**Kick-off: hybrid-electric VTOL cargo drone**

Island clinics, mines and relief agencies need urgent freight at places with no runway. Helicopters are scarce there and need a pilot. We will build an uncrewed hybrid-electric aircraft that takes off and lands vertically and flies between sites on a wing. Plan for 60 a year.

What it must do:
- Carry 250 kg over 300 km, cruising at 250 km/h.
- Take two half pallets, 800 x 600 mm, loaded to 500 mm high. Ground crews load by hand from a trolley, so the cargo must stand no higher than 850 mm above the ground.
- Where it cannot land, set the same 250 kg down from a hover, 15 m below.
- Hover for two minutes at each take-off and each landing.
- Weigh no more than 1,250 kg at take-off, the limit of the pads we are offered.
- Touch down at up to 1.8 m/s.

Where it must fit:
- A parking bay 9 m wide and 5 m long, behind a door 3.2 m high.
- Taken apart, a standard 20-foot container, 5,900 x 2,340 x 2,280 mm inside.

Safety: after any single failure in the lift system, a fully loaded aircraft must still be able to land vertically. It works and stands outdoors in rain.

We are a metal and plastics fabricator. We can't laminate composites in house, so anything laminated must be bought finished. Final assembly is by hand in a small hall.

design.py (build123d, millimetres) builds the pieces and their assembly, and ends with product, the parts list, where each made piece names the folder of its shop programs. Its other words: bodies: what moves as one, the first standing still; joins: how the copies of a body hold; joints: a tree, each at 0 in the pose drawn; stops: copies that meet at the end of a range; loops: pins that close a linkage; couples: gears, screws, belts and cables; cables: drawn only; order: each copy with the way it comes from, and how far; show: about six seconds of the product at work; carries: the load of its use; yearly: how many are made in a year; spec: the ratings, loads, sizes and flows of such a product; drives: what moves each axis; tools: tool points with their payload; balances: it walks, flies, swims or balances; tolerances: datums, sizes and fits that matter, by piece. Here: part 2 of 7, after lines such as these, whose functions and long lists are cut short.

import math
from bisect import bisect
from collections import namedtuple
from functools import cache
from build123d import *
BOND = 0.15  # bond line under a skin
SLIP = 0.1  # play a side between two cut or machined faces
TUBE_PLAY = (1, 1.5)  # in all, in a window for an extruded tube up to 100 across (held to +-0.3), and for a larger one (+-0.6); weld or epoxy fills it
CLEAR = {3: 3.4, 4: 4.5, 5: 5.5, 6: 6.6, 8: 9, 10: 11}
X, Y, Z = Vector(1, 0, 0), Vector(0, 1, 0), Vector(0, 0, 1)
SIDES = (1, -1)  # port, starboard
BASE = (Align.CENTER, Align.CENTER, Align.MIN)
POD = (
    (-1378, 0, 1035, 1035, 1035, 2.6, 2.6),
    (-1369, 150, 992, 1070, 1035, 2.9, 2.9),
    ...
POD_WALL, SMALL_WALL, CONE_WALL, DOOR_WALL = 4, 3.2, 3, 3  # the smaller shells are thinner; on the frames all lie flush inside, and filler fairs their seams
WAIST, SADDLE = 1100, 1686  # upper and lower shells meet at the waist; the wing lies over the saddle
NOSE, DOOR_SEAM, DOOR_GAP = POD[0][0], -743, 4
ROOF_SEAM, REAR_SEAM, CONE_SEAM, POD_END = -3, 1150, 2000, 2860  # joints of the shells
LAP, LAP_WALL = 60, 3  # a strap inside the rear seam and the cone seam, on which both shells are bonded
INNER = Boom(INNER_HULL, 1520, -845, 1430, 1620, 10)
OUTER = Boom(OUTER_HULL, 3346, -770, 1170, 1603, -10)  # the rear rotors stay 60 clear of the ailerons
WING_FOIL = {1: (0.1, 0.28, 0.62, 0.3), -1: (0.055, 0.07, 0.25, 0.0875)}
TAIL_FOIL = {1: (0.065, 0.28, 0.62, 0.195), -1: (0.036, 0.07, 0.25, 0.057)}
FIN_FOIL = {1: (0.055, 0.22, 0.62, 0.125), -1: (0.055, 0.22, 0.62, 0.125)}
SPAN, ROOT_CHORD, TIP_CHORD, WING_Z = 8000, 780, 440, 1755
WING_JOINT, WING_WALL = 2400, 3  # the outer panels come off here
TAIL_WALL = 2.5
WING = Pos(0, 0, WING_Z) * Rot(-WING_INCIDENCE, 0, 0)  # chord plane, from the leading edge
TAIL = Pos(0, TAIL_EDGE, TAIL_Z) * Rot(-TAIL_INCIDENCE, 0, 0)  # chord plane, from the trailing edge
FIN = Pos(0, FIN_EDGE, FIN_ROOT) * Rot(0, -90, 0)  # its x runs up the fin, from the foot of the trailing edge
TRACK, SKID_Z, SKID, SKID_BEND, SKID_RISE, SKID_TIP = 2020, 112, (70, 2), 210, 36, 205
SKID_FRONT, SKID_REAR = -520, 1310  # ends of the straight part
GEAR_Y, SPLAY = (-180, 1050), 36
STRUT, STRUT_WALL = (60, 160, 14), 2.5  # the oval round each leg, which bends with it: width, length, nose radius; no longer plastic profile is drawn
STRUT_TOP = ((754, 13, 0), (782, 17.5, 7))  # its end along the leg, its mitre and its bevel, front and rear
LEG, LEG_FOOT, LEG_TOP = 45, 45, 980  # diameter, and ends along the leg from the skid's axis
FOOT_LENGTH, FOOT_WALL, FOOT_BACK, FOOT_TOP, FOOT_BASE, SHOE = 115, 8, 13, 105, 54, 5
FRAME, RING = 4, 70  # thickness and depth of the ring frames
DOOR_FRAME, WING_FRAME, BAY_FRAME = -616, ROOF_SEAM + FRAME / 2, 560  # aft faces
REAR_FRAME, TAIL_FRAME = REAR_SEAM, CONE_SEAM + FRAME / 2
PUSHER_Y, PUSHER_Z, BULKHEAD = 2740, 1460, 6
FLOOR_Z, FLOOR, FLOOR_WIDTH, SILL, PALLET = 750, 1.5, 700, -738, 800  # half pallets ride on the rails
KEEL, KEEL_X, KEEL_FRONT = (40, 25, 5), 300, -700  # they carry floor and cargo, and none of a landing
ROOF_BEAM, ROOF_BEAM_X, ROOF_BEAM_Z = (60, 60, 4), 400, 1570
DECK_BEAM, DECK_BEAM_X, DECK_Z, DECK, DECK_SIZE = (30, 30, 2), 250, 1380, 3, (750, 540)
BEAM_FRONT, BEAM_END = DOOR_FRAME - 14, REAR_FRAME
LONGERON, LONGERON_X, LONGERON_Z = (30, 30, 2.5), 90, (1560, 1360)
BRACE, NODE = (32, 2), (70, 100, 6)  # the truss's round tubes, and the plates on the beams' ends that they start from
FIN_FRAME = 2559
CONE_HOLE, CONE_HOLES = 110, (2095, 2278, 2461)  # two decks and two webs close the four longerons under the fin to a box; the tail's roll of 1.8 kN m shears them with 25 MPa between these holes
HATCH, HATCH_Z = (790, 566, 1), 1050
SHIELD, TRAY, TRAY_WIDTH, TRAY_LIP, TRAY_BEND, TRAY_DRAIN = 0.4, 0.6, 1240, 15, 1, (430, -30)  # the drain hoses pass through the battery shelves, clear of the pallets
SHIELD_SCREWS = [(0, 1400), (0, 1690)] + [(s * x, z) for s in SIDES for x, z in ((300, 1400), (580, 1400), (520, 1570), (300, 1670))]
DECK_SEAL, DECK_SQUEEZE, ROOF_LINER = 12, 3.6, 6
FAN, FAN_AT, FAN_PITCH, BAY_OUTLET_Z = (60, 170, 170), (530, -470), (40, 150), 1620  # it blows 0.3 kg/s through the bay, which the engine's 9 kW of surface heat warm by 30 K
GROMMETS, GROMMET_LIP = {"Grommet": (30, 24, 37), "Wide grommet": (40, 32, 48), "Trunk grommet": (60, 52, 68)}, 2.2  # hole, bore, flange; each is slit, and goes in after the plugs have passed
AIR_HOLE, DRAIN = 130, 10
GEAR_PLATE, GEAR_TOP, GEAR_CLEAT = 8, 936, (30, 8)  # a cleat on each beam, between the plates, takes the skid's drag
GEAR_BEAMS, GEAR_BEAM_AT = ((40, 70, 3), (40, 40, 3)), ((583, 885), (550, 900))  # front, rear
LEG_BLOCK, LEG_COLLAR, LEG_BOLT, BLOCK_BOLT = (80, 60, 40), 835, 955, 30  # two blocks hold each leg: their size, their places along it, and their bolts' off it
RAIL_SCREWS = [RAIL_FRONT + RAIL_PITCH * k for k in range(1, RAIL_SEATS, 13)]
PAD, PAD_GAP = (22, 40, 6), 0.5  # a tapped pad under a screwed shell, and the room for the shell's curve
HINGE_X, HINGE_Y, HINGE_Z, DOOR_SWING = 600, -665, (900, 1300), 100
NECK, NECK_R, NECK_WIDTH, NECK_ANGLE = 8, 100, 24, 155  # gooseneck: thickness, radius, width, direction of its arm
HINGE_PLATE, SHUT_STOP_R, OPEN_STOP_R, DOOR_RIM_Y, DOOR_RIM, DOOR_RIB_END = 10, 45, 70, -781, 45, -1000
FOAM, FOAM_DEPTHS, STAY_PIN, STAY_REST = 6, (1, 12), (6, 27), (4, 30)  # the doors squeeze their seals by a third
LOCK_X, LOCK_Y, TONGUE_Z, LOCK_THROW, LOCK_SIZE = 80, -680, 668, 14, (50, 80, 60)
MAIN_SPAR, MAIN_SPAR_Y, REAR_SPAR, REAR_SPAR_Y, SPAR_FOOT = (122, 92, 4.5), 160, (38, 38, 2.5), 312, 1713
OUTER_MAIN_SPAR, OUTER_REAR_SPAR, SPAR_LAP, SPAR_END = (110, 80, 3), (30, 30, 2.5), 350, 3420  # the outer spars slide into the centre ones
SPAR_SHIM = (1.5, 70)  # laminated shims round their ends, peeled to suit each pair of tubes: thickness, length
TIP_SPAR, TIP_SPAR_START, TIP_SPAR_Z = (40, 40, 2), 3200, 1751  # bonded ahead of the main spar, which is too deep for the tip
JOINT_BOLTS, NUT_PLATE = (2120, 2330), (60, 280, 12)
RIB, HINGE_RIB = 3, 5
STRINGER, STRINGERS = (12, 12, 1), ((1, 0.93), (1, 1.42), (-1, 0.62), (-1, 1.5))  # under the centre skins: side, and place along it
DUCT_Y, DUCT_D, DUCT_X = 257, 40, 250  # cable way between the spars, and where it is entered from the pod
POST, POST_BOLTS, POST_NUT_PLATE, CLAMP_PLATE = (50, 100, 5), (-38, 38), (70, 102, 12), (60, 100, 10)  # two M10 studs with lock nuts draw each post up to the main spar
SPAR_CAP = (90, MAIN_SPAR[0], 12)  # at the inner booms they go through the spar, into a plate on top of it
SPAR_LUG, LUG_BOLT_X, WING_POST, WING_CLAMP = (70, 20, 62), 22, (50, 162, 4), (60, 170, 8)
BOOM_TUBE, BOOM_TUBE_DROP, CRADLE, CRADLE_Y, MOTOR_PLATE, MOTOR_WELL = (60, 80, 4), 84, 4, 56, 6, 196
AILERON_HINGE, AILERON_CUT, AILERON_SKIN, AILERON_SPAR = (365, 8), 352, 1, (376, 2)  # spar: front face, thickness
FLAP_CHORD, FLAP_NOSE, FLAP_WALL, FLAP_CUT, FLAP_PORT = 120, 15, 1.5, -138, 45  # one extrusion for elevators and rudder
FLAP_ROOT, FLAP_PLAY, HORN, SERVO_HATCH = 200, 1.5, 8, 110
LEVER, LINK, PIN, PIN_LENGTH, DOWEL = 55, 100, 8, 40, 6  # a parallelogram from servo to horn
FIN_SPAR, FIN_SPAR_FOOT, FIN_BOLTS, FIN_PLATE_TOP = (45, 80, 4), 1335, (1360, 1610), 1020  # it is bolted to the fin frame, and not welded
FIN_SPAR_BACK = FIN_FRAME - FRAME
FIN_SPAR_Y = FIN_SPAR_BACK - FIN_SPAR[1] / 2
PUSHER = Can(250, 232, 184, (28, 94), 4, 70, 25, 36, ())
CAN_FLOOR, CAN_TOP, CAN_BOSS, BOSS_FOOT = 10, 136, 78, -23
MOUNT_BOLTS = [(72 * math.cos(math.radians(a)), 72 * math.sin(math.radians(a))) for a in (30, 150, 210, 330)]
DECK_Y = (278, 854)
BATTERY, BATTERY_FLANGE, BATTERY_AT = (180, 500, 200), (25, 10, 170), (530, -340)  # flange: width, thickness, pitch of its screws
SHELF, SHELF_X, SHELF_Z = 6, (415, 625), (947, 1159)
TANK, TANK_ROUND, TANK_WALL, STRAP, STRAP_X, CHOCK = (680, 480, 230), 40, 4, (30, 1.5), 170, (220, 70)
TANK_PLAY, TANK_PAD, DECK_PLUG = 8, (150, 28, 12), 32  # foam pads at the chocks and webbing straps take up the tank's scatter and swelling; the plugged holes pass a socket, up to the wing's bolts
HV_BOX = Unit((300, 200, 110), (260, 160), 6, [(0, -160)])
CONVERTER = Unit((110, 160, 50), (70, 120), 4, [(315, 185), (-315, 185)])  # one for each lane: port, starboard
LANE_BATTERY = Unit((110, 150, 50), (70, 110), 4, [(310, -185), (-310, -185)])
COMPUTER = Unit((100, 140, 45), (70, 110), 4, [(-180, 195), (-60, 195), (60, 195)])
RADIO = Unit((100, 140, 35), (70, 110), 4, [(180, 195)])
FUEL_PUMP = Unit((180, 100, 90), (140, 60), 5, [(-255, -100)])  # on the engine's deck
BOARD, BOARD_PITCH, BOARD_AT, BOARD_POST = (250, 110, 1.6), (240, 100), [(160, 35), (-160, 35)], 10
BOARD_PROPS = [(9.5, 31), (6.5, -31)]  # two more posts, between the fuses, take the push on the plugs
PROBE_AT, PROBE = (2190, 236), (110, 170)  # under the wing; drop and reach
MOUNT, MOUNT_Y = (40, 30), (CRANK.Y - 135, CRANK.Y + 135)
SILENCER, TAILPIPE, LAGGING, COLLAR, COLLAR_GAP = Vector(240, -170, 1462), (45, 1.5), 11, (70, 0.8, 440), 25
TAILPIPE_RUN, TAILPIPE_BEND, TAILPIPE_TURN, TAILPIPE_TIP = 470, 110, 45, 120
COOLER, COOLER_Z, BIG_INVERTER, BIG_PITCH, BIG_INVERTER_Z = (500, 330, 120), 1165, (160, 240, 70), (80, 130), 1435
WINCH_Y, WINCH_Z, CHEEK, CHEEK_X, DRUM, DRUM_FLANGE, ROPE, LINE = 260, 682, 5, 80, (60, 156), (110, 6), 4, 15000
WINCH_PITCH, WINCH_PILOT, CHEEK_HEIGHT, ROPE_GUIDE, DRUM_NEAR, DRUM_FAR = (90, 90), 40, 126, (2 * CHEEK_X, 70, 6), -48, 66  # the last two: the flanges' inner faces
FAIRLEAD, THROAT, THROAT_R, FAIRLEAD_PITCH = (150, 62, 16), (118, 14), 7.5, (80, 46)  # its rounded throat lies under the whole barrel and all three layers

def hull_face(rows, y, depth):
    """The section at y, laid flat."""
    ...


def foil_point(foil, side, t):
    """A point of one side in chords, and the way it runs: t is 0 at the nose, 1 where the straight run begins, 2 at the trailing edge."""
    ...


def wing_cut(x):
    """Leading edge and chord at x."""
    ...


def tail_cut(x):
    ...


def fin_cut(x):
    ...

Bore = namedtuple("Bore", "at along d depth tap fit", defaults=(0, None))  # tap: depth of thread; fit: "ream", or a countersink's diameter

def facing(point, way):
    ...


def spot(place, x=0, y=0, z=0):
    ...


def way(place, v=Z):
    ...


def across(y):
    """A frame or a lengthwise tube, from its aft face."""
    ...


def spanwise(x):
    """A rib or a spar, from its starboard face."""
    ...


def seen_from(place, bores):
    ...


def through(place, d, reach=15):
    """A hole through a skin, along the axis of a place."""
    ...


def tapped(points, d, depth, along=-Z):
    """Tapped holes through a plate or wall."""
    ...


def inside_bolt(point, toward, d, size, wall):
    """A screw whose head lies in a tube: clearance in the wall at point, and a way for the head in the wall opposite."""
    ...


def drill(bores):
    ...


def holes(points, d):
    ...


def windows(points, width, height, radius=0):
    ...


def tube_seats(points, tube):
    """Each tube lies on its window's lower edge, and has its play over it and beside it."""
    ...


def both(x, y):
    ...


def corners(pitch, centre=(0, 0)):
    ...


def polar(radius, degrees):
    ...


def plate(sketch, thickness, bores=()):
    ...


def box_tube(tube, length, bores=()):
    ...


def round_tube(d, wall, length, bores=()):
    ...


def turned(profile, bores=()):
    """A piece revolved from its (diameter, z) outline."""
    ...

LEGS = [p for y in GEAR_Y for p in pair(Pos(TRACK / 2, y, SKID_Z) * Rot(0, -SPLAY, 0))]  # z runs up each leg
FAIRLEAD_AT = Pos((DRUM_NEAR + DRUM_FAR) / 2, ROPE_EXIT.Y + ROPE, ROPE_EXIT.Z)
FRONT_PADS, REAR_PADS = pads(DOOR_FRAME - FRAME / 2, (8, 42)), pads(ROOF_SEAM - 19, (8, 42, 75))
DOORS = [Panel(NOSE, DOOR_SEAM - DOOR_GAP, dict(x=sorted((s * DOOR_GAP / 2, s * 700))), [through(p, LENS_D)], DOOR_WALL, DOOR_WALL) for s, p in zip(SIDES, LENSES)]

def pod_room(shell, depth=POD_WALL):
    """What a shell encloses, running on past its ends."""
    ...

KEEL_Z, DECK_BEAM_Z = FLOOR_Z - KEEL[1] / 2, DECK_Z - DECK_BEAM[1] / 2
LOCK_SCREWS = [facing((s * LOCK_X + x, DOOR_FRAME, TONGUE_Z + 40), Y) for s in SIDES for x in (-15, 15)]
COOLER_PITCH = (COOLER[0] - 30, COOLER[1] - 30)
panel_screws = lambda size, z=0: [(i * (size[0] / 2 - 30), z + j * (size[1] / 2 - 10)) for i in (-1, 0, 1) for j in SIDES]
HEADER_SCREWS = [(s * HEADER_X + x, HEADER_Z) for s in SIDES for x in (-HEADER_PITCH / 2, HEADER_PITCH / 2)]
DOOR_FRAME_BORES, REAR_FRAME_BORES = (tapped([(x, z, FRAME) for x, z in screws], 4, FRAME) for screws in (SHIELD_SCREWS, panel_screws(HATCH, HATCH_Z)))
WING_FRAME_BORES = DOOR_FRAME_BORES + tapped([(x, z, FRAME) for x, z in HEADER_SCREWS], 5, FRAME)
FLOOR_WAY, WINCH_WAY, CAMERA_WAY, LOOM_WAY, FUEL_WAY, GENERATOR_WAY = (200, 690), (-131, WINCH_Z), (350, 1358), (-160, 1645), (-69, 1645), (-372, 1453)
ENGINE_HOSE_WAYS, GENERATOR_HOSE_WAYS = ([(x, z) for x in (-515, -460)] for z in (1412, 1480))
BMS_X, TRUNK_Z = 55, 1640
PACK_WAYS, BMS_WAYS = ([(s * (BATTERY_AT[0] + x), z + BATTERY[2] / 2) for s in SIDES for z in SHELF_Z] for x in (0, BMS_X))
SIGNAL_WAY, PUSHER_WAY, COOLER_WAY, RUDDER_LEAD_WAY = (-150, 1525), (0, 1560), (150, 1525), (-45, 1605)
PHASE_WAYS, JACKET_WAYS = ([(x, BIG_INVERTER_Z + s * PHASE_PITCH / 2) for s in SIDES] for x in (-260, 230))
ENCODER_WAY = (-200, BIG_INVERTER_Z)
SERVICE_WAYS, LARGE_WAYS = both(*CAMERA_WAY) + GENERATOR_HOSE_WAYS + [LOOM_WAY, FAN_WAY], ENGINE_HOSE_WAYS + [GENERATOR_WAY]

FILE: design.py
WAYS = {
    "Grommet": {DOOR_FRAME: both(*CAMERA_WAY), WING_FRAME: SERVICE_WAYS + BMS_WAYS + [FUEL_WAY], BAY_FRAME: SERVICE_WAYS + [WINCH_WAY],
                REAR_FRAME: GENERATOR_HOSE_WAYS + [SIGNAL_WAY, COOLER_WAY], TAIL_FRAME: JACKET_WAYS + [ENCODER_WAY, SIGNAL_WAY, COOLER_WAY], FIN_FRAME: [RUDDER_LEAD_WAY]},
    "Wide grommet": {WING_FRAME: LARGE_WAYS + PACK_WAYS, BAY_FRAME: LARGE_WAYS, REAR_FRAME: ENGINE_HOSE_WAYS + [PUSHER_WAY]},
    "Trunk grommet": {BAY_FRAME: both(DUCT_X, TRUNK_Z), TAIL_FRAME: PHASE_WAYS},
}


def frame_face(y, thickness=FRAME):
    """A frame's outline, from its aft face: the smaller of its two sides. At two seams a strap lies between frame and shells."""
    return hull_face(POD, y - thickness if y < ROOF_SEAM else y, POD_WALL + BOND + (LAP_WALL + BOND) * (y in (REAR_FRAME, TAIL_FRAME)))


def beam_seats():
    tube_seats(both(KEEL_X, KEEL_Z), KEEL)
    tube_seats(both(ROOF_BEAM_X, ROOF_BEAM_Z), ROOF_BEAM)
    tube_seats(both(DECK_BEAM_X, DECK_BEAM_Z), DECK_BEAM)


def grommet_holes(y):
    for name, ways in WAYS.items():
        if y in ways:
            holes(ways[y], GROMMETS[name][0])


def pad_notches(places, aft, thickness=FRAME, play=SLIP):
    for pad in places:
        along, out = way(pad, Y), way(pad)
        out = Vector(out.X, out.Z).normalized()
        floors = [pad.position + along * ((y - pad.position.Y) / along.Y) for y in (aft - thickness, aft)]
        floor = min((Vector(p.X, p.Z) for p in floors), key=out.dot)
        with Locations(floor - out * play):
            Rectangle(30, PAD[0] + 2 * play, rotation=math.degrees(math.atan2(out.Y, out.X)), align=(Align.MIN, Align.CENTER), mode=Mode.SUBTRACT)


def ring_frame(y):
    """A ring round the cargo bay, with webs under the floor, over the deck, beside the packs, and at the gear's beams."""
    beam, (beam_x, beam_z) = GEAR_BEAMS[y >= BAY_FRAME], GEAR_BEAM_AT[y >= BAY_FRAME]
    bay_top = DECK_Z - DECK_BEAM[1] - 15
    with BuildSketch() as bay:
        add(hull_face(POD, y, RING))
        with Locations((0, (FLOOR_Z + bay_top) / 2)):
            Rectangle(2000, bay_top - FLOOR_Z, mode=Mode.INTERSECT)
        windows(both(beam_x - beam[0] / 2 + 188, beam_z), 400, beam[1] + 40, 12)
        if y < BAY_FRAME:
            windows(both(SHELF_X[0] + 200, SHELF_Z[0] + 280), 400, 600)
    with BuildSketch() as sketch:
        add(frame_face(y))
        add(bay.sketch, mode=Mode.SUBTRACT)
        beam_seats()
        holes(both(*FLOOR_WAY) + both(400, 695), 60)
        grommet_holes(y)
    return sketch.sketch


def make_door_frame():
    with BuildSketch() as sketch:
        add(ring_frame(DOOR_FRAME))
        pad_notches(FRONT_PADS, DOOR_FRAME)
        holes([(p.position.X, p.position.Z) for p in LOCK_SCREWS], CLEAR[5])
        holes(both(500, 1050) + both(500, HINGE_Z[1] - 25), 110)  # the upper ones clear the goosenecks
        windows(both(175, 1535), 310, 220, 40)
        holes(both(510, 1475), 90)
    return plate(sketch, FRAME, DOOR_FRAME_BORES)


def make_wing_frame():
    """Over the deck it carries the firewall between engine and tank."""
    with BuildSketch() as sketch:
        add(ring_frame(WING_FRAME))
        pad_notches(REAR_PADS, WING_FRAME)
        windows(both(170, 1518), 300, 170, 40)
    return plate(sketch, FRAME, WING_FRAME_BORES)


def make_bay_frame():
    """Over the deck it is the vapour wall between tank and avionics: its grommets, and its gap under the wing, are shut with sealant."""
    with BuildSketch() as sketch:
        add(ring_frame(BAY_FRAME))
        windows([(0, SADDLE + 198)], 2000, 400)
    return plate(sketch, FRAME)


def make_rear_frame():
    with BuildSketch() as sketch:
        add(frame_face(REAR_FRAME))
        beam_seats()
        windows([(0, HATCH_Z)], HATCH[0] - 40, HATCH[1] - 40, 40)
        grommet_holes(REAR_FRAME)
    return plate(sketch, FRAME, REAR_FRAME_BORES)


def fire_wall(y):
    """Covers a frame over the engine's tray, and leaves room for its grommets and for the beams' welds."""
    with BuildSketch() as sketch:
        add(hull_face(POD, y - FRAME, POD_WALL + 1))
        windows([(0, DECK_Z + TRAY + TRAY_BEND - 500)], 2000, 1000)
        windows(both(ROOF_BEAM_X, ROOF_BEAM_Z), ROOF_BEAM[0] + 12, ROOF_BEAM[1] + 12, 6)
        windows(both(TRAY_WIDTH / 2 + 48, DECK_Z), 100, 2 * TRAY_LIP + 2)
        holes(SHIELD_SCREWS, CLEAR[4])
        pad_notches(FRONT_PADS if y == DOOR_FRAME else REAR_PADS, y, play=3)
        if y == WING_FRAME:
            holes(HEADER_SCREWS, CLEAR[5])
            for name, (_, _, flange) in GROMMETS.items():
                for way_through in WAYS[name].get(y, []):
                    holes([way_through], flange + 1)
    return plate(sketch, SHIELD)


def make_heat_shield():
    return fire_wall(WING_FRAME)


def make_front_shield():
    return fire_wall(DOOR_FRAME)


def make_rear_hatch():
    with BuildSketch() as sketch:
        RectangleRounded(*HATCH[:2], 20)
        holes(panel_screws(HATCH), CLEAR[4])
    return plate(sketch, HATCH[2])


def make_tail_frame():
    """Parts the cooler's inlet side from its outlet side."""
    with BuildSketch() as sketch:
        add(frame_face(TAIL_FRAME))
        windows([(0, COOLER_Z)], COOLER[0] - 60, COOLER[1] - 40, 30)
        holes(corners(COOLER_PITCH, (0, COOLER_Z)) + corners(BIG_PITCH[::-1], (0, BIG_INVERTER_Z)), CLEAR[5])
        grommet_holes(TAIL_FRAME)
    return plate(sketch, FRAME)


LONGERONS = [p for z in LONGERON_Z for p in both(LONGERON_X, z)]


def make_fin_frame():
    """Leads the fin's moment into the cone."""
    with BuildSketch() as sketch:
        add(frame_face(FIN_FRAME))
        tube_seats(LONGERONS, LONGERON)
        windows(both(110, PUSHER_Z), 164, 140, 25)
        holes([(0, z) for z in FIN_BOLTS], CLEAR[10])
        holes([(0, 1240)], 110)
        grommet_holes(FIN_FRAME)
    return plate(sketch, FRAME)


can_ways = lambda can: [polar(can.lead_r, 360 * k / can.ways) for k in range(can.ways)]


def motor_seat(can, centre=(0, 0)):
    """Pilot, screw holes and lead ways for a motor can."""
    holes([centre], CAN_BOSS + 4 * SLIP)
    holes([(x + centre[0], y + centre[1]) for x, y in MOUNT_BOLTS], CLEAR[8])
    holes([p + Vector(centre) for p in can_ways(can)], can.plug)


def make_pusher_bulkhead():
    with BuildSketch() as sketch:
        add(frame_face(PUSHER_Y, BULKHEAD))
        motor_seat(PUSHER, (0, PUSHER_Z))
        holes(both(148, 1420) + both(50, 1295), 36)
    return plate(sketch, BULKHEAD)


KEELS = [across(BEAM_END) * Pos(s * KEEL_X, KEEL_Z) for s in SIDES]
KEEL_LENGTH, BEAM_LENGTH = BEAM_END - KEEL_FRONT, BEAM_END - BEAM_FRONT
KEEL_BORES = seen_from(KEELS[0], tapped([(KEEL_X, y, FLOOR_Z) for y in RAIL_SCREWS], 5, KEEL[2] + 1))
ROOF_BEAMS = [across(BEAM_END) * Pos(s * ROOF_BEAM_X, ROOF_BEAM_Z) for s in SIDES]
ROOF_BEAM_TOP = ROOF_BEAM_Z + ROOF_BEAM[1] / 2
POST_YS = [MAIN_SPAR_Y + y for y in POST_BOLTS]
WING_BOLTS = [s * (MAIN_SPAR[0] + SPAR_LUG[1]) / 2 for s in (-1, 1)]
WING_BOLT_YS = [MAIN_SPAR_Y + y for y in WING_BOLTS]
post_bolts = lambda x, z, depth, ys=POST_YS: [Bore(Vector(x, y, z), Z, CLEAR[10], depth) for y in ys]
ROOF_BEAM_BORES = seen_from(ROOF_BEAMS[0], post_bolts(ROOF_BEAM_X, ROOF_BEAM_TOP - ROOF_BEAM[1], ROOF_BEAM[1], WING_BOLT_YS))
DECK_BEAMS = [across(BEAM_END) * Pos(s * DECK_BEAM_X, DECK_BEAM_Z) for s in SIDES]
DECK_BEAM_BORES = seen_from(DECK_BEAMS[0], [b for y in MOUNT_Y for b in inside_bolt(Vector(DECK_BEAM_X, y, DECK_Z), Z, 8, *DECK_BEAM[1:])])
LONGERON_END = PUSHER_Y - BULKHEAD


def make_keel_beam():
    return box_tube(KEEL, KEEL_LENGTH, KEEL_BORES)


def make_roof_beam():
    return box_tube(ROOF_BEAM, BEAM_LENGTH, ROOF_BEAM_BORES)


def make_deck_beam():
    return box_tube(DECK_BEAM, BEAM_LENGTH, DECK_BEAM_BORES)


# The tail's truss on the port side, from the ends of roof beam and keel to the fin: each tube's two ends. One bears 4.7 kN, a third of what would buckle it
NODES, NODE_Y, BRACE_FOOT = both(ROOF_BEAM_X, ROOF_BEAM_Z - 22) + both(KEEL_X, KEEL_Z), REAR_FRAME + NODE[2], Vector(285, TAIL_FRAME - FRAME, 1010)
BRACES = {
    "Upper longeron": (Vector(ROOF_BEAM_X, NODE_Y, ROOF_BEAM_Z), Vector(LONGERON_X, BRACE_FOOT.Y, LONGERON_Z[0])),
    "Lower longeron": (Vector(KEEL_X, NODE_Y, KEEL_Z), BRACE_FOOT),
    "Side brace": (Vector(ROOF_BEAM_X, NODE_Y, ROOF_BEAM_Z - 42), BRACE_FOOT + Z * 42),
    "Cone brace": (BRACE_FOOT + Vector(0, FRAME, 21), Vector(LONGERON_X, FIN_SPAR_BACK, LONGERON_Z[1] - 40)),
}


def brace_cut(name):
    """A tube's length, and the mitre with which both its ends lie on the frames."""
    start, end = BRACES[name]
    return (end - start).length, -(end - start).get_angle(Y)


def brace_place(name):
    start, end = BRACES[name]
    return Plane(start, x_dir=(end - start).cross(Y.cross(end - start)), z_dir=end - start).location


def make_brace(name):
    length, mitre = brace_cut(name)
    with BuildPart() as part:
        with Locations((0, 0, -BRACE[0])):
            add(round_tube(*BRACE, length + 2 * BRACE[0]))
        for z, side in ((0, Keep.TOP), (length, Keep.BOTTOM)):
            split(bisect_by=Plane((0, 0, z), z_dir=(-math.tan(math.radians(mitre)), 0, 1)), keep=side)
    return part.part


def make_node_plate():
    with BuildSketch() as sketch:
        RectangleRounded(*NODE[:2], 6)
    return plate(sketch, NODE[2])


def make_cone_longeron():
    return box_tube(LONGERON, LONGERON_END - TAIL_FRAME)


def make_fin_deck():
    with BuildSketch() as sketch:
        with Locations((0, (TAIL_FRAME + FIN_SPAR_BACK) / 2)):
            Rectangle(2 * LONGERON_X + LONGERON[0] - 12, FIN_SPAR_BACK - TAIL_FRAME)
        holes([(0, y) for y in CONE_HOLES[:2]], CONE_HOLE)
        windows([(0, FIN_SPAR_Y + FIN_SPAR[1] / 2 - SLIP)], FIN_SPAR[0] + TUBE_PLAY[0], 2 * FIN_SPAR[1])
    return plate(sketch, RIB)


def make_cone_web():
    with BuildSketch() as sketch:
        with Locations(((TAIL_FRAME + FIN_SPAR_BACK) / 2, PUSHER_Z)):
            Rectangle(FIN_SPAR_BACK - TAIL_FRAME, LONGERON_Z[0] - LONGERON_Z[1] - 12)
        holes([(y, PUSHER_Z) for y in CONE_HOLES], CONE_HOLE)
    return plate(sketch, RIB)


PAD_BORES = tapped([(0, 0, PAD[2])], 5, PAD[2])


def make_screw_pad():
    with BuildSketch() as sketch:
        Rectangle(*PAD[:2])
    return plate(sketch, PAD[2], PAD_BORES)


def make_cargo_floor():
    back = REAR_FRAME - FRAME - 3
    with BuildSketch() as sketch:
        with Locations((0, (SILL + back) / 2)):
            RectangleRounded(FLOOR_WIDTH, back - SILL, 15)
        holes([p for y in RAIL_SCREWS for p in both(KEEL_X, y)], CLEAR[5])
    return plate(sketch, FLOOR)


DECKS = [Pos(0, y, DECK_Z) for y in DECK_Y]
FRONT_BAY, FRONT_BAY_Y = WING_FRAME - FRAME - DOOR_FRAME, (WING_FRAME - FRAME + DOOR_FRAME) / 2  # between its two frames
BATTERY_SCREWS = [(-(BATTERY[0] + BATTERY_FLANGE[0]) / 2, k * BATTERY_FLANGE[2]) for k in (-1, 0, 1)]
SHELF_BORES = tapped([(BATTERY_AT[0] + x, BATTERY_AT[1] + y, SHELF) for x, y in BATTERY_SCREWS], 6, SHELF)
STRAP_SCREWS = corners((2 * STRAP_X, TANK[1] + 34))
AFT_UNITS = (HV_BOX, CONVERTER, LANE_BATTERY, COMPUTER, RADIO)


def unit_screws(unit):
    """Four under a large box, two across the corners under a small one."""
    return [p for at in unit.at for p in corners(unit.pitch, at)[::1 if unit.screw > 5 else 3]]


BOARD_SCREWS = corners(BOARD_PITCH) + BOARD_PROPS
BOARD_BORES = tapped([(at[0] + x, at[1] + y, DECK) for at in BOARD_AT for x, y in BOARD_SCREWS], 3, DECK)


TRAY_LENGTH, FAN_SCREWS = FRONT_BAY - 1, corners(FAN_PITCH, FAN_AT)


def tray_holes():
    holes([p for y in MOUNT_Y for p in both(DECK_BEAM_X, y)], CLEAR[8])
    holes(unit_screws(FUEL_PUMP) + FAN_SCREWS, CLEAR[5])
    holes(both(*TRAY_DRAIN), DRAIN)


def make_engine_deck():
    half = (TRAY_WIDTH - TRAY) / 2
    with BuildPart() as part:
        with BuildSketch(Plane.XZ.offset(-FRONT_BAY_Y)):
            with BuildLine():
                FilletPolyline((-half, TRAY_LIP), (-half, TRAY / 2), (half, TRAY / 2), (half, TRAY_LIP), radius=TRAY_BEND + TRAY / 2)
            trace(line_width=TRAY)
        extrude(amount=TRAY_LENGTH / 2, both=True)
        with BuildSketch():
            Rectangle(2 * TRAY_WIDTH, 2 * TRAY_WIDTH + 400)
            tray_holes()
        extrude(amount=TRAY_LIP, mode=Mode.INTERSECT)
    return part.part


def shell_x(y, z, depth):
    """How far out the pod reaches at y and z, depth under its outside."""
    return abs(hull_face(POD, y, depth).outer_wire().edges()[0].find_intersection_points(Axis((0, z, 0), X))[0].X)


def make_deck_seal():
    """Bonded to the tray's lip; the roof squeezes it by a quarter to a third."""
    lip, ys = TRAY_WIDTH / 2, [FRONT_BAY_Y + TRAY_LENGTH * k / 8 for k in range(-4, 5)]
    gaps = [shell_x(y, DECK_Z + TRAY_LIP, POD_WALL) - lip for y in ys]
    with BuildSketch() as sketch:
        Polygon((lip, ys[0]), *[(lip + gap + min(gap / 2, DECK_SQUEEZE), y) for gap, y in zip(gaps, ys)], (lip, ys[-1]), align=None)
    return plate(sketch, DECK_SEAL)


def make_battery_shelf():
    with BuildSketch() as sketch:
        with Locations((sum(SHELF_X) / 2, FRONT_BAY_Y)):
            Rectangle(SHELF_X[1] - SHELF_X[0], FRONT_BAY)
        windows([BATTERY_AT], BATTERY[0] - 50, BATTERY[1] - 60, 25)
        holes([TRAY_DRAIN], DRAIN + 4)
    return plate(sketch, SHELF, SHELF_BORES)


WING_SCREW_WAYS = [p for y in WING_BOLT_YS for p in both(ROOF_BEAM_X, y - DECK_Y[0])]


def make_tank_deck():
    """A drip tray from frame to frame and from shell to shell, sealed all round."""
    front, back = WING_FRAME, BAY_FRAME - FRAME
    edge = [(shell_x(y, DECK_Z + DECK, POD_WALL + 1), y - DECK_Y[0]) for y in (front + (back - front) * k / 4 for k in range(5))]
    with BuildSketch() as sketch:
        Polygon(*edge, *[(-x, y) for x, y in edge[::-1]], align=None)
        holes(STRAP_SCREWS, CLEAR[5])
        holes(WING_SCREW_WAYS, DECK_PLUG)
    return plate(sketch, DECK)


def make_tank_pad():
    with BuildSketch() as sketch:
        Rectangle(*TANK_PAD[:2])
    return plate(sketch, TANK_PAD[2])


def make_tank_chock():
    with BuildSketch() as sketch:
        Trapezoid(*CHOCK, 70, align=(Align.CENTER, Align.MIN))
        fillet(sketch.vertices().group_by(Axis.Y)[-1], 10)
    return plate(sketch, FRAME)


def make_avionics_deck():
    with BuildSketch() as sketch:
        RectangleRounded(*DECK_SIZE, 10)
        for unit in AFT_UNITS:
            holes(unit_screws(unit), CLEAR[unit.screw])
        windows(HV_BOX.at, 220, 130, 20)
        windows([(s * (BOARD_AT[0][0] + x), BOARD_AT[0][1]) for s in SIDES for x in (-62, 62)], 80, 76, 15)
        windows(COMPUTER.at + RADIO.at, 60, 80, 15)
    return plate(sketch, DECK, BOARD_BORES)


def tank_body(depth=0):
    with BuildPart() as part:
        with Locations((0, 0, TANK[2] / 2)):
            Box(*(size - 2 * depth for size in TANK))
        fillet(part.edges(), TANK_ROUND - depth)
    return part.part


TANK_PORTS = [Bore(Vector(TANK[0] / 2, 150, 100), -X, 32, 15), Bore(Vector(-60, -120, TANK[2]), -Z, 32, 15)]  # filler; outlet, vent and gauge


def make_fuel_tank():
    with BuildPart() as part:
        add(tank_body())
        add(tank_body(TANK_WALL), mode=Mode.SUBTRACT)
        drill(TANK_PORTS)
    return part.part


STRAP_FOOT, STRAP_BEND, BUCKLE = 27, 3, (36, 10, 50)

def make_tank_strap():
    width, thick = STRAP
    half, top = TANK[1] / 2 + BOND + thick / 2, TANK[2] + thick / 2
    path = [(-half - STRAP_FOOT, thick / 2), (-half, thick / 2), (-half, top), (half, top), (half, thick / 2), (half + STRAP_FOOT, thick / 2)]
    with BuildPart() as part:
        with BuildSketch(Plane.YZ.offset(-width / 2)):
            with BuildLine() as line:
                Polyline(path)
                fillet([v for v in line.vertices() if v.Y > thick], TANK_ROUND + thick / 2)
                fillet([v for v in line.vertices() if v.Y < thick and abs(v.X) < half + 1], STRAP_BEND + thick / 2)
            trace(line_width=thick)
        extrude(amount=width, dir=X)
        with Locations((0, half + BUCKLE[1] / 2, TANK[2] / 2)):
            Box(*BUCKLE)
        drill([Bore(Vector(0, y, thick), -Z, CLEAR[5], thick) for _, y in STRAP_SCREWS[:2]])
    return part.part


TAILPIPE_FLANGE, TAILPIPE_BOLTS = (110, 4), 44  # the screws are reached through the gap round the collar


def make_tailpipe():
    turn = math.radians(TAILPIPE_TURN)
    start, heading = Z * TAILPIPE_RUN, Vector(0, -math.sin(turn), math.cos(turn))
    knee = start + Vector(0, math.cos(turn) - 1, math.sin(turn)) * TAILPIPE_BEND
    with BuildPart() as part:
        with BuildLine():
            Line(Vector(), start)
            TangentArc(start, knee, tangent=Z)
            Line(knee, knee + heading * TAILPIPE_TIP)
        with BuildSketch():
            Circle(TAILPIPE[0] / 2)
            Circle(TAILPIPE[0] / 2 - TAILPIPE[1], mode=Mode.SUBTRACT)
        sweep()
    return part.part


def make_exhaust_collar():
    return round_tube(*COLLAR)


def make_tailpipe_flange():
    with BuildSketch() as sketch:
        Circle(TAILPIPE_FLANGE[0] / 2)
        holes([(0, 0)], TAILPIPE[0] - 2 * TAILPIPE[1])
        holes(both(TAILPIPE_BOLTS, 0), CLEAR[6])
    return plate(sketch, TAILPIPE_FLANGE[1])


# ======== Doors

HINGES = [Pos(HINGE_X, HINGE_Y, z) for z in HINGE_Z]  # the top of each port hinge plate, on its pin
STOP_PINS = [polar(r, a) + polar((NECK_WIDTH + PIN) / 2, a + turn) for r, a, turn in ((SHUT_STOP_R, NECK_ANGLE, -90), (OPEN_STOP_R, NECK_ANGLE + DOOR_SWING, 90))]
BUSH_OD, STAY_R = 10, 52  # a pin through gooseneck and plate holds the door open
stay_holes = lambda points, thickness: [Bore(Vector(p) + Z * thickness, -Z, STAY_PIN[0] + 0.2, thickness) for p in points]
HINGE_PLATE_BORES = (tapped([(0, 0, HINGE_PLATE)], 6, HINGE_PLATE) + [Bore(p + Z * HINGE_PLATE, -Z, PIN, HINGE_PLATE, fit="ream") for p in STOP_PINS]
                     + stay_holes([STAY_REST, polar(STAY_R, NECK_ANGLE + DOOR_SWING)], HINGE_PLATE))
NECK_BORES = [Bore(Z * NECK, -Z, BUSH_OD, NECK, fit="ream")] + stay_holes([polar(STAY_R, NECK_ANGLE)], NECK)


def make_door_rim():
    y = DOOR_RIM_Y - FRAME
    with BuildSketch() as sketch:
        add(hull_face(POD, y, DOOR_WALL + BOND))
        add(hull_face(POD, y, DOOR_RIM), mode=Mode.SUBTRACT)
        windows([(DOOR_GAP - 500, WAIST)], 1000, 2000)
        windows([(-1000, WAIST)], 1000, 2000)
    return plate(sketch, FRAME)


DOOR_RIBS, DOOR_RIB_AT = ("Lower door rib", "Upper door rib", "Lock rib"), [Plane.XY.offset(z + 3) for z in HINGE_Z] + [Plane.YZ.offset(LOCK_X - FRAME / 2)]


def door_rib(plane, outline):
    """Carries a gooseneck's or the lock's load from the rim on into the shell."""
    rooms = [side.to_local_coords(section(pod_room(DOORS[0], DOOR_WALL + BOND), side, mode=Mode.PRIVATE)) for side in (plane, plane.offset(FRAME))]
    with BuildSketch() as sketch:
        Polygon(*outline, align=None)
        for room in rooms:
            add(room, mode=Mode.INTERSECT)
    return plate(sketch, FRAME)


def hinge_rib(k, tip):
    return door_rib(DOOR_RIB_AT[k], [(HINGE_X - 28, DOOR_RIM_Y - FRAME), (tip, DOOR_RIB_END), (700, DOOR_RIB_END), (700, DOOR_RIM_Y - FRAME)])


def make_lower_door_rib():
    return hinge_rib(0, 540)


def make_upper_door_rib():
    return hinge_rib(1, 545)


def make_lock_rib():
    return door_rib(DOOR_RIB_AT[2], [(DOOR_RIM_Y - FRAME, TONGUE_Z + 10), (DOOR_RIB_END, 705), (DOOR_RIB_END, 600), (DOOR_RIM_Y - FRAME, 600)])


def make_hinge_plate():
    back = DOOR_FRAME - FRAME - HINGE_Y
    with BuildSketch() as sketch:
        Polygon((-50, back), (-50, 22), (-20, -83), (8, -83), (18, -40), (18, back), align=None)
        fillet([v for v in sketch.vertices() if v.Y < back - 1], 8)
    return plate(sketch, HINGE_PLATE, HINGE_PLATE_BORES)


def make_gooseneck():
    pad = DOOR_RIM_Y - HINGE_Y
    with BuildSketch() as sketch:
        with BuildLine(mode=Mode.PRIVATE) as line:
            CenterArc((0, 0), NECK_R, NECK_ANGLE, 268 - NECK_ANGLE)
        SlotArc(line.edge(), NECK_WIDTH)
        with Locations(polar(NECK_R / 2, NECK_ANGLE)):
            SlotCenterToCenter(NECK_R, NECK_WIDTH, rotation=NECK_ANGLE)
        Polygon((-45, -NECK_R + 6), (-28, pad), (10, pad), (10, -NECK_R + 4), align=None)
    return plate(sketch, NECK, NECK_BORES)


def make_lock_tongue():
    reach = LOCK_Y - DOOR_RIM_Y
    with BuildSketch() as sketch:
        Circle(16)
        Polygon((-16, 0), (-28, -reach), (28, -reach), (16, 0), align=None)
        holes([(0, 0)], 11)
    return plate(sketch, FRAME)


# ======== Landing gear

LEG_PLAY = 0.2  # comes off the leg
SKID_BORES = [Bore(Vector(SKID[0] / 2, y, SKID_Z), -X, CLEAR[8], SKID[0]) for y in GEAR_Y]
cross_bolt = lambda z, d: Bore(Vector(0, d / 2, z), -Y, CLEAR[8], d)
FOOT_BOLT = (LEG_FOOT + FOOT_TOP) / 2
LEG_BORES = [cross_bolt(z - LEG_FOOT, LEG) for z in (FOOT_BOLT, LEG_BOLT)]
COLLAR_BORES = [Bore(Z * LEG_BLOCK[2], -Z, LEG, LEG_BLOCK[2])] + [Bore(Vector(s * BLOCK_BOLT, LEG_BLOCK[1] / 2, LEG_BLOCK[2] / 2), -Y, CLEAR[8], LEG_BLOCK[1]) for s in SIDES]
SOCKET_BORES = [cross_bolt(LEG_BLOCK[2] / 2, LEG_BLOCK[1])] + COLLAR_BORES
GEAR_GRIP = LEG_BLOCK[1] / 2 + GEAR_PLATE
block_bolts = lambda leg: [spot(leg, s * BLOCK_BOLT, 0, z) for z in (LEG_COLLAR, LEG_BOLT) for s in SIDES]
GEAR_BAYS = ((DOOR_FRAME, WING_FRAME - FRAME), (BAY_FRAME, REAR_FRAME - FRAME))  # the beams butt on the frames
gear_beam_bores = lambda k: [Bore(Vector(GEAR_BEAMS[k][0] / 2, 0, GEAR_BAYS[k][1] - GEAR_Y[k]), -X, CLEAR[8], GEAR_BEAMS[k][0])]
CLEAT_BORES = tapped([Z * GEAR_CLEAT[1]], 8, GEAR_CLEAT[1])
LEG_WAY = polar(1, 90 + SPLAY)
FOOT_BORES = [
    Bore(LEG_WAY * FOOT_TOP, -LEG_WAY, LEG, FOOT_TOP - LEG_FOOT),
    *[Bore(LEG_WAY * FOOT_BOLT + Z * s * FOOT_LENGTH / 2, -Z * s, CLEAR[8], FOOT_LENGTH / 2) for s in SIDES],
    Bore(-X * (SKID[0] / 2 + FOOT_BACK), X, CLEAR[8], FOOT_BACK + 2),
    *tapped([(0, SHOE - SKID_Z, s * 28) for s in SIDES], 5, FOOT_WALL + 1, Y),
]
SHOE_BORES = [Bore(Vector(0, s * 28, 0), Z, CLEAR[5], SHOE, fit=11.2) for s in SIDES]


def skid_path():
    # From the front tip to the rear one
    rise = math.radians(SKID_RISE)
    knee, tip = Vector(SKID_BEND * math.sin(rise), SKID_BEND * (1 - math.cos(rise))), polar(SKID_TIP, SKID_RISE)
    front = lambda v: Vector(0, SKID_FRONT - v.X, SKID_Z + v.Y)
    rear = lambda v: Vector(0, SKID_REAR + v.X, SKID_Z + v.Y)
    return [front(knee + tip), front(knee), front(Vector()), rear(Vector()), rear(knee), rear(knee + tip)]


def make_skid():
    a, b, c, d, e, f = skid_path()
    with BuildPart() as part:
        with BuildLine():
            Line(a, b)
            TangentArc(b, c, tangent=b - a)
            Line(c, d)
            TangentArc(d, e, tangent=Y)
            Line(e, f)
        with BuildSketch(Plane(a, z_dir=b - a)):
            Circle(SKID[0] / 2)
            Circle(SKID[0] / 2 - SKID[1], mode=Mode.SUBTRACT)
        sweep()
        drill(SKID_BORES)
    return part.part


def foot_section():
    """A saddle, open outboard for the skid, between the leg's boss and the stand."""
    outer, stand = SKID[0] + 2 * FOOT_WALL, SKID_Z - SHOE
    with BuildSketch() as sketch:
        RectangleRounded(outer, outer, outer / 2 - 9)
        with Locations(LEG_WAY * FOOT_TOP / 2):
            Rectangle(LEG + 14, FOOT_TOP, rotation=SPLAY)
        with Locations((0, -stand / 2)):
            Rectangle(FOOT_BASE, stand)
        Rectangle(SKID[0] / 2 + FOOT_BACK, 26, align=(Align.MAX, Align.CENTER))
        holes([(0, 0)], SKID[0] + 0.4)
        windows([(outer / 2, 0)], outer, SKID[0] + 0.4)
        windows([(FOOT_BASE / 2 + 20, 0)], 40, 2 * outer)
        windows([(0, FOOT_WALL - stand + 27)], FOOT_BASE - 2 * FOOT_WALL, 54, 5)
    return sketch.sketch


def make_foot():
    with BuildPart() as part:
        extrude(foot_section(), FOOT_LENGTH / 2, both=True)
        drill(FOOT_BORES)
    return part.part


def make_wear_shoe():
    with BuildSketch() as sketch:
        RectangleRounded(FOOT_BASE + 6, FOOT_LENGTH + 10, 8)
    return plate(sketch, SHOE, SHOE_BORES)


def make_leg():
    with BuildPart() as part:
        Cylinder((LEG - LEG_PLAY) / 2, LEG_TOP - LEG_FOOT, align=BASE)
        drill(LEG_BORES)
    return part.part


def leg_block(bores):
    with BuildSketch() as sketch:
        Rectangle(*LEG_BLOCK[:2])
    return plate(sketch, LEG_BLOCK[2], bores)


def make_leg_socket():
    return leg_block(SOCKET_BORES)


def make_leg_collar():
    return leg_block(COLLAR_BORES)


def oval(width, length, nose):
    """Two noses and two flanks, all tangent."""
    centre = Vector(0, length / 2 - nose)
    flank = (width**2 / 4 + centre.Y**2 - nose**2) / (width - 2 * nose)
    x, y, _ = centre + (centre + X * (flank - width / 2)).normalized() * nose
    with BuildSketch() as sketch:
        with BuildLine():
            for s in SIDES:
                ThreePointArc((x, s * y), (0, s * length / 2), (-x, s * y))
                ThreePointArc((s * x, y), (s * width / 2, 0), (s * x, -y))
        make_face()
    return sketch.sketch


def strut_section():
    with BuildSketch() as room:
        add(oval(STRUT[0] - 2 * STRUT_WALL, STRUT[1] - 2 * STRUT_WALL, STRUT[2] - STRUT_WALL))
        holes([(0, 0)], LEG + 2 * STRUT_WALL)
        windows([(0, 0)], STRUT[0], STRUT_WALL)
    with BuildSketch() as sketch:
        add(oval(*STRUT))
        add(room.sketch, mode=Mode.SUBTRACT)
        holes([(0, 0)], LEG)
    return sketch.sketch


def strut(top, mitre, bevel):
    with BuildPart() as part:
        extrude(strut_section(), top)
        split(bisect_by=Plane((0, 0, top - FOOT_TOP), z_dir=(-math.tan(math.radians(mitre)), -math.tan(math.radians(bevel)), 1)), keep=Keep.BOTTOM)
    return part.part


def make_front_strut():
    return strut(*STRUT_TOP[0])


def make_port_rear_strut():
    return strut(*STRUT_TOP[1])


def make_starboard_rear_strut():
    return strut(*STRUT_TOP[1][:2], -STRUT_TOP[1][2])


def gear_plate(k):
    """Two of these carry a pair of legs between them."""
    with BuildSketch() as sketch:
        add(hull_face(POD, GEAR_Y[k] + math.copysign(GEAR_GRIP, GEAR_Y[k]), POD_WALL + 2))
        windows([(0, GEAR_TOP + 500)], 2000, 1000)
        windows([(0, FLOOR_Z + 200)], PALLET + 16, 400, 8)
        windows(both(KEEL_X, KEEL_Z + KEEL[1] / 2 - SLIP), KEEL[0] + 8, 2 * KEEL[1], 4)
        tube_seats(both(*GEAR_BEAM_AT[k]), GEAR_BEAMS[k])
        holes([at for p in block_bolts(LEGS[0]) + [spot(LEGS[0], z=LEG_BOLT)] for at in both(p.X, p.Z)], CLEAR[8])
        holes([(x, 684) for x in (-100, 0, 100)], 72)
        holes(both(*FLOOR_WAY), 60)
    return plate(sketch, GEAR_PLATE)


def make_front_gear_plate():
    return gear_plate(0)


def make_rear_gear_plate():
    return gear_plate(1)


def gear_beam(k):
    return box_tube(GEAR_BEAMS[k], GEAR_BAYS[k][1] - GEAR_BAYS[k][0], gear_beam_bores(k))


def make_front_gear_beam():
    return gear_beam(0)


def make_rear_gear_beam():
    return gear_beam(1)


def make_gear_cleat():
    with BuildSketch() as sketch:
        RectangleRounded(LEG_BLOCK[1] - 2 * BOND, GEAR_CLEAT[0], 3)
    return plate(sketch, GEAR_CLEAT[1], CLEAT_BORES)


# ======== Winch

WINCH = Pos(0, WINCH_Y, WINCH_Z) * spanwise(0)  # z runs along the drum
WINCH_SHAFT, WINCH_PIN_Z = (20, 40), -62
CHEEK_BORES = [Bore(Z * CHEEK, -Z, 12, CHEEK, fit="ream")]


def cheek(motor):
    front, back = WING_FRAME - WINCH_Y, BAY_FRAME - FRAME - WINCH_Y
    with BuildSketch() as sketch:
        with Locations(((front + back) / 2, 0)):
            Rectangle(back - front, CHEEK_HEIGHT)
        windows(both(155, 0), 150, 70, 25)
        if motor:
            holes([(0, 0)], WINCH_PILOT + 2 * SLIP)
            holes(corners(WINCH_PITCH), CLEAR[6])
    return plate(sketch, CHEEK, [] if motor else CHEEK_BORES)


def make_winch_motor_cheek():
    return cheek(True)


def make_winch_bearing_cheek():
    return cheek(False)


FAIRLEAD_SCREWS = corners(FAIRLEAD_PITCH)
GUIDE_BORES = tapped([(x + FAIRLEAD_AT.position.X, y, ROPE_GUIDE[2]) for x, y in FAIRLEAD_SCREWS], 5, ROPE_GUIDE[2])


def make_rope_guide():
    """Carries the fairlead, and stays clear of the rope."""
    with BuildSketch() as sketch:
        Rectangle(*ROPE_GUIDE[:2])
        with Locations((FAIRLEAD_AT.position.X, 0)):
            SlotOverall(*(size + 2 * THROAT_R for size in THROAT), mode=Mode.SUBTRACT)
    return plate(sketch, ROPE_GUIDE[2], GUIDE_BORES)


DRUM_END = DRUM[1] / 2
DRUM_PROFILE = [
    (WINCH_SHAFT[0], -DRUM_END), (42, -DRUM_END), (44, 1 - DRUM_END), (44, DRUM_NEAR - DRUM_FLANGE[1]), (DRUM_FLANGE[0], DRUM_NEAR - DRUM_FLANGE[1]), (DRUM_FLANGE[0], DRUM_NEAR),
    (DRUM[0], DRUM_NEAR), (DRUM[0], DRUM_FAR), (DRUM_FLANGE[0], DRUM_FAR), (DRUM_FLANGE[0], DRUM_FAR + DRUM_FLANGE[1]), (30, DRUM_FAR + DRUM_FLANGE[1]), (30, DRUM_END),
    (0, DRUM_END), (0, WINCH_SHAFT[1] - DRUM_END), (WINCH_SHAFT[0], WINCH_SHAFT[1] - DRUM_END),
]
DRUM_BORES = [Bore(Vector(0, 22, WINCH_PIN_Z), -Y, PIN, 44, fit="ream"), Bore(Z * DRUM_END, -Z, 8, 22, 17), Bore(Vector(0, DRUM[0] / 2, DRUM_FAR - 12), -Y, ROPE + 2, DRUM[0])]


def make_winch_drum():
    return turned(DRUM_PROFILE, DRUM_BORES)


# ======== Wing

BOOMS = [(boom, s) for boom in (INNER, OUTER) for s in SIDES]
TIP = SPAN / 2 - HINGE_RIB
CENTRE_SPARS = ((MAIN_SPAR, MAIN_SPAR_Y, SPAR_FOOT), (REAR_SPAR, REAR_SPAR_Y, SPAR_FOOT))  # tube, y, underside
OUTER_SPARS = ((OUTER_MAIN_SPAR, MAIN_SPAR_Y, SPAR_FOOT + MAIN_SPAR[2] + SPAR_SHIM[0]), (OUTER_REAR_SPAR, REAR_SPAR_Y, SPAR_FOOT + REAR_SPAR[2] + SPAR_SHIM[0]))
TIP_SPAR_Y = MAIN_SPAR_Y - (OUTER_MAIN_SPAR[0] + TIP_SPAR[0]) / 2 - BOND
OUTER_SPAR_LENGTH = SPAR_END - WING_JOINT + SPAR_LAP
spar_place = lambda spar, x: spanwise(x) * Pos(spar[1], spar[2] + spar[0][1] / 2)
CENTRE_SPAR_AT = [spar_place(spar, -WING_JOINT) for spar in CENTRE_SPARS]
OUTER_SPAR_AT = [spar_place(spar, WING_JOINT - SPAR_LAP) for spar in OUTER_SPARS]
tube_top = lambda boom: boom.seat - BOOM_TUBE_DROP + BOOM_TUBE[1] / 2
CENTRE_POSTS = [s * INNER.x for s in SIDES]
LUG_BOLTS = [Vector(s * ROOF_BEAM_X + x, MAIN_SPAR_Y - MAIN_SPAR[0] / 2, SPAR_FOOT + MAIN_SPAR[1] / 2) for s in SIDES for x in (-LUG_BOLT_X, LUG_BOLT_X)]
LUG_THREAD = Bore(Vector(), Z, 10, 30, 24)
lug_bores = lambda tap: [Bore(Vector(s * LUG_BOLT_X, -SPAR_LUG[1] / 2, MAIN_SPAR[1] / 2), Y, 8 if tap else CLEAR[8], SPAR_LUG[1], SPAR_LUG[1] * tap) for s in SIDES]
joint_bores = lambda sides: [Bore(Vector(s * x, MAIN_SPAR_Y, SPAR_FOOT - 1), Z, CLEAR[10], 14) for s in sides for x in JOINT_BOLTS]
CENTRE_SPAR_BORES = seen_from(CENTRE_SPAR_AT[0], [b for x in CENTRE_POSTS for b in post_bolts(x, SPAR_FOOT - 1, MAIN_SPAR[1] + 2)] + joint_bores(SIDES)
                              + [Bore(p + Y * (1 - s) * MAIN_SPAR[0] / 2, Y * s, CLEAR[8], MAIN_SPAR[2] + 1) for p in LUG_BOLTS for s in SIDES])
OUTER_SPAR_BORES = seen_from(OUTER_SPAR_AT[0], post_bolts(OUTER.x, SPAR_FOOT - 1, 14) + joint_bores([1]))
POST_NUT_BORES = tapped([(0, y, POST_NUT_PLATE[2]) for y in POST_BOLTS], 10, POST_NUT_PLATE[2])
NUT_PLATE_BORES = tapped([(x - sum(JOINT_BOLTS) / 2, 0, NUT_PLATE[2]) for x in JOINT_BOLTS], 10, NUT_PLATE[2])


def make_centre_main_spar():
    return box_tube(MAIN_SPAR, 2 * WING_JOINT, CENTRE_SPAR_BORES)


def make_centre_rear_spar():
    return box_tube(REAR_SPAR, 2 * WING_JOINT)


def make_outer_main_spar():
    return box_tube(OUTER_MAIN_SPAR, OUTER_SPAR_LENGTH, OUTER_SPAR_BORES)


def make_outer_rear_spar():
    return box_tube(OUTER_REAR_SPAR, OUTER_SPAR_LENGTH)


def make_tip_spar():
    return box_tube(TIP_SPAR, TIP - TIP_SPAR_START)


def make_spar_cap():
    with BuildSketch() as sketch:
        RectangleRounded(*SPAR_CAP[:2], 6)
    return plate(sketch, SPAR_CAP[2], POST_NUT_BORES)


STRINGER_START, STRINGER_LENGTH = 2, WING_JOINT - HINGE_RIB - 3


def stringer_place(side, t):
    """Along a line of the port skin that keeps its share of the chord."""
    p, run = foil_point(WING_FOIL, side, t)
    start, end = (Vector(x, p.X * wing_cut(x)[1], side * p.Y * wing_cut(x)[1]) for x in (STRINGER_START, WING_JOINT))
    outward = (end - start).cross(Vector(0, run.X, side * run.Y)).normalized() * side
    return Plane(start - outward * (WING_WALL + BOND + STRINGER[0] / 2), x_dir=outward, z_dir=end - start).location


def make_stringer():
    return box_tube(STRINGER, STRINGER_LENGTH)


def make_joiner_nut_plate():
    with BuildSketch() as sketch:
        RectangleRounded(NUT_PLATE[1], NUT_PLATE[0], 10)
    return plate(sketch, NUT_PLATE[2], NUT_PLATE_BORES)


def make_post_nut_plate():
    with BuildSketch() as sketch:
        RectangleRounded(*POST_NUT_PLATE[:2], 6)
    return plate(sketch, POST_NUT_PLATE[2], POST_NUT_BORES)


def clamp_plate(size, bolts):
    with BuildSketch() as sketch:
        RectangleRounded(*size[:2], 6)
        holes([(0, y) for y in bolts], CLEAR[10])
    return plate(sketch, size[2])


def make_clamp_plate():
    return clamp_plate(CLAMP_PLATE, POST_BOLTS)


def make_wing_clamp_plate():
    return clamp_plate(WING_CLAMP, WING_BOLTS)


def spar_lug(tap):
    with BuildSketch() as sketch:
        Rectangle(*SPAR_LUG[:2])
    return plate(sketch, SPAR_LUG[2], lug_bores(tap) + [LUG_THREAD])


def make_front_spar_lug():
    return spar_lug(False)


def make_rear_spar_lug():
    return spar_lug(True)


POST_LENGTHS = dict(wing=SPAR_FOOT - ROOF_BEAM_TOP, inner=SPAR_FOOT - tube_top(INNER), outer=OUTER_SPARS[0][2] - tube_top(OUTER))


def make_wing_post():
    return box_tube(WING_POST, POST_LENGTHS["wing"])


def make_inner_boom_post():
    return box_tube(POST, POST_LENGTHS["inner"])


def make_outer_boom_post():
    return box_tube(POST, POST_LENGTHS["outer"])


# The hinge of each port control surface at its root rib: z along the hinge, x aft. The horn points to -y, an elevator's to +y
# Horns and pushrods stand out of the skins without fairings
FLAP_TILT = math.degrees(math.atan(TAIL_FOIL[1][3]) - math.atan(TAIL_FOIL[-1][3])) / 2
AILERON_AXIS, ELEVATOR_AXIS, RUDDER_AXIS = Pos(*AILERON_HINGE), Rot(0, 0, -FLAP_TILT) * Pos(-FLAP_CHORD, 0), Pos(-FLAP_CHORD, 0)
AILERON = WING * spanwise(WING_JOINT) * AILERON_AXIS
ELEVATOR = TAIL * spanwise(FLAP_ROOT) * ELEVATOR_AXIS
RUDDER = FIN * spanwise(FLAP_ROOT) * RUDDER_AXIS
Skin = namedtuple("Skin", "foil cut side stations wall back bores")
upright = lambda x, y, z, d: Bore(Vector(x, y, z - 30), Z, d, 60)
arm_hole = lambda hinge, d, ahead=LINK, toward=-Y: Bore(spot(hinge, -ahead, 0, FLAP_PLAY + HORN / 2), way(hinge, toward), d, 60)
mirror_bore = lambda b: b._replace(at=Vector(-b.at.X, b.at.Y, b.at.Z), along=Vector(-b.along.X, b.along.Y, b.along.Z))
post_holes = lambda x, z, row=(0, -34, 34): [upright(x, MAIN_SPAR_Y + y, z, 62) for y in row]  # sawn in a row, to pass a post
pylon_holes = lambda x, z: post_holes(x, z) + [upright(x, DUCT_Y, z, DUCT_D)]


def on_skin(foil, cut, side, x, y):
    """A place on the straight run of a skin's outside."""
    at = lambda x, y: Vector(x, y, side * foil[side][3] * (sum(cut(x)) - y))
    return facing(at(x, y), (at(x + 1, y) - at(x, y)).cross(at(x, y + 1) - at(x, y)) * side)


# A servo is unscrewed through the hole for its arm, and comes out by its hatch
WING_HATCHES = [on_skin(WING_FOIL, wing_cut, -1, s * (WING_JOINT - 85), DUCT_Y) for s in SIDES]
TAIL_HATCHES = [on_skin(TAIL_FOIL, tail_cut, -1, s * FLAP_ROOT / 2, 2 - FLAP_CHORD - LINK) for s in SIDES]
FIN_HATCHES = [on_skin(FIN_FOIL, fin_cut, -1, FLAP_ROOT / 2, 2 - FLAP_CHORD - LINK)]
PROBES = [Plane(at.position, x_dir=Y.cross(-way(at)), z_dir=way(at)).location for s in SIDES for at in [WING * on_skin(WING_FOIL, wing_cut, -1, s * PROBE_AT[0], PROBE_AT[1]) * Pos(0, 0, BOND)]]
hatch_holes = lambda places: [upright(*spot(p, z=-TAIL_WALL / 2), SERVO_HATCH) for p in places]
CENTRE_HOLES = pylon_holes(INNER.x, 1700) + post_holes(ROOF_BEAM_X, 1700, (0, -66, 66, -33, 33)) + [upright(DUCT_X, DUCT_Y, 1700, 50)]
CENTRE_HOLES += [upright(x, MAIN_SPAR_Y, 1700, 20) for x in JOINT_BOLTS] + [through(PROBES[0], 12)]
CENTRE_SKINS = [Skin(WING_FOIL, wing_cut, side, (-WING_JOINT, 0, WING_JOINT), WING_WALL, 1000, seen_from(WING, bores) + hatch_holes(WING_HATCHES) * (side < 0))
                for side, bores in ((1, []), (-1, CENTRE_HOLES + [mirror_bore(b) for b in CENTRE_HOLES]))]
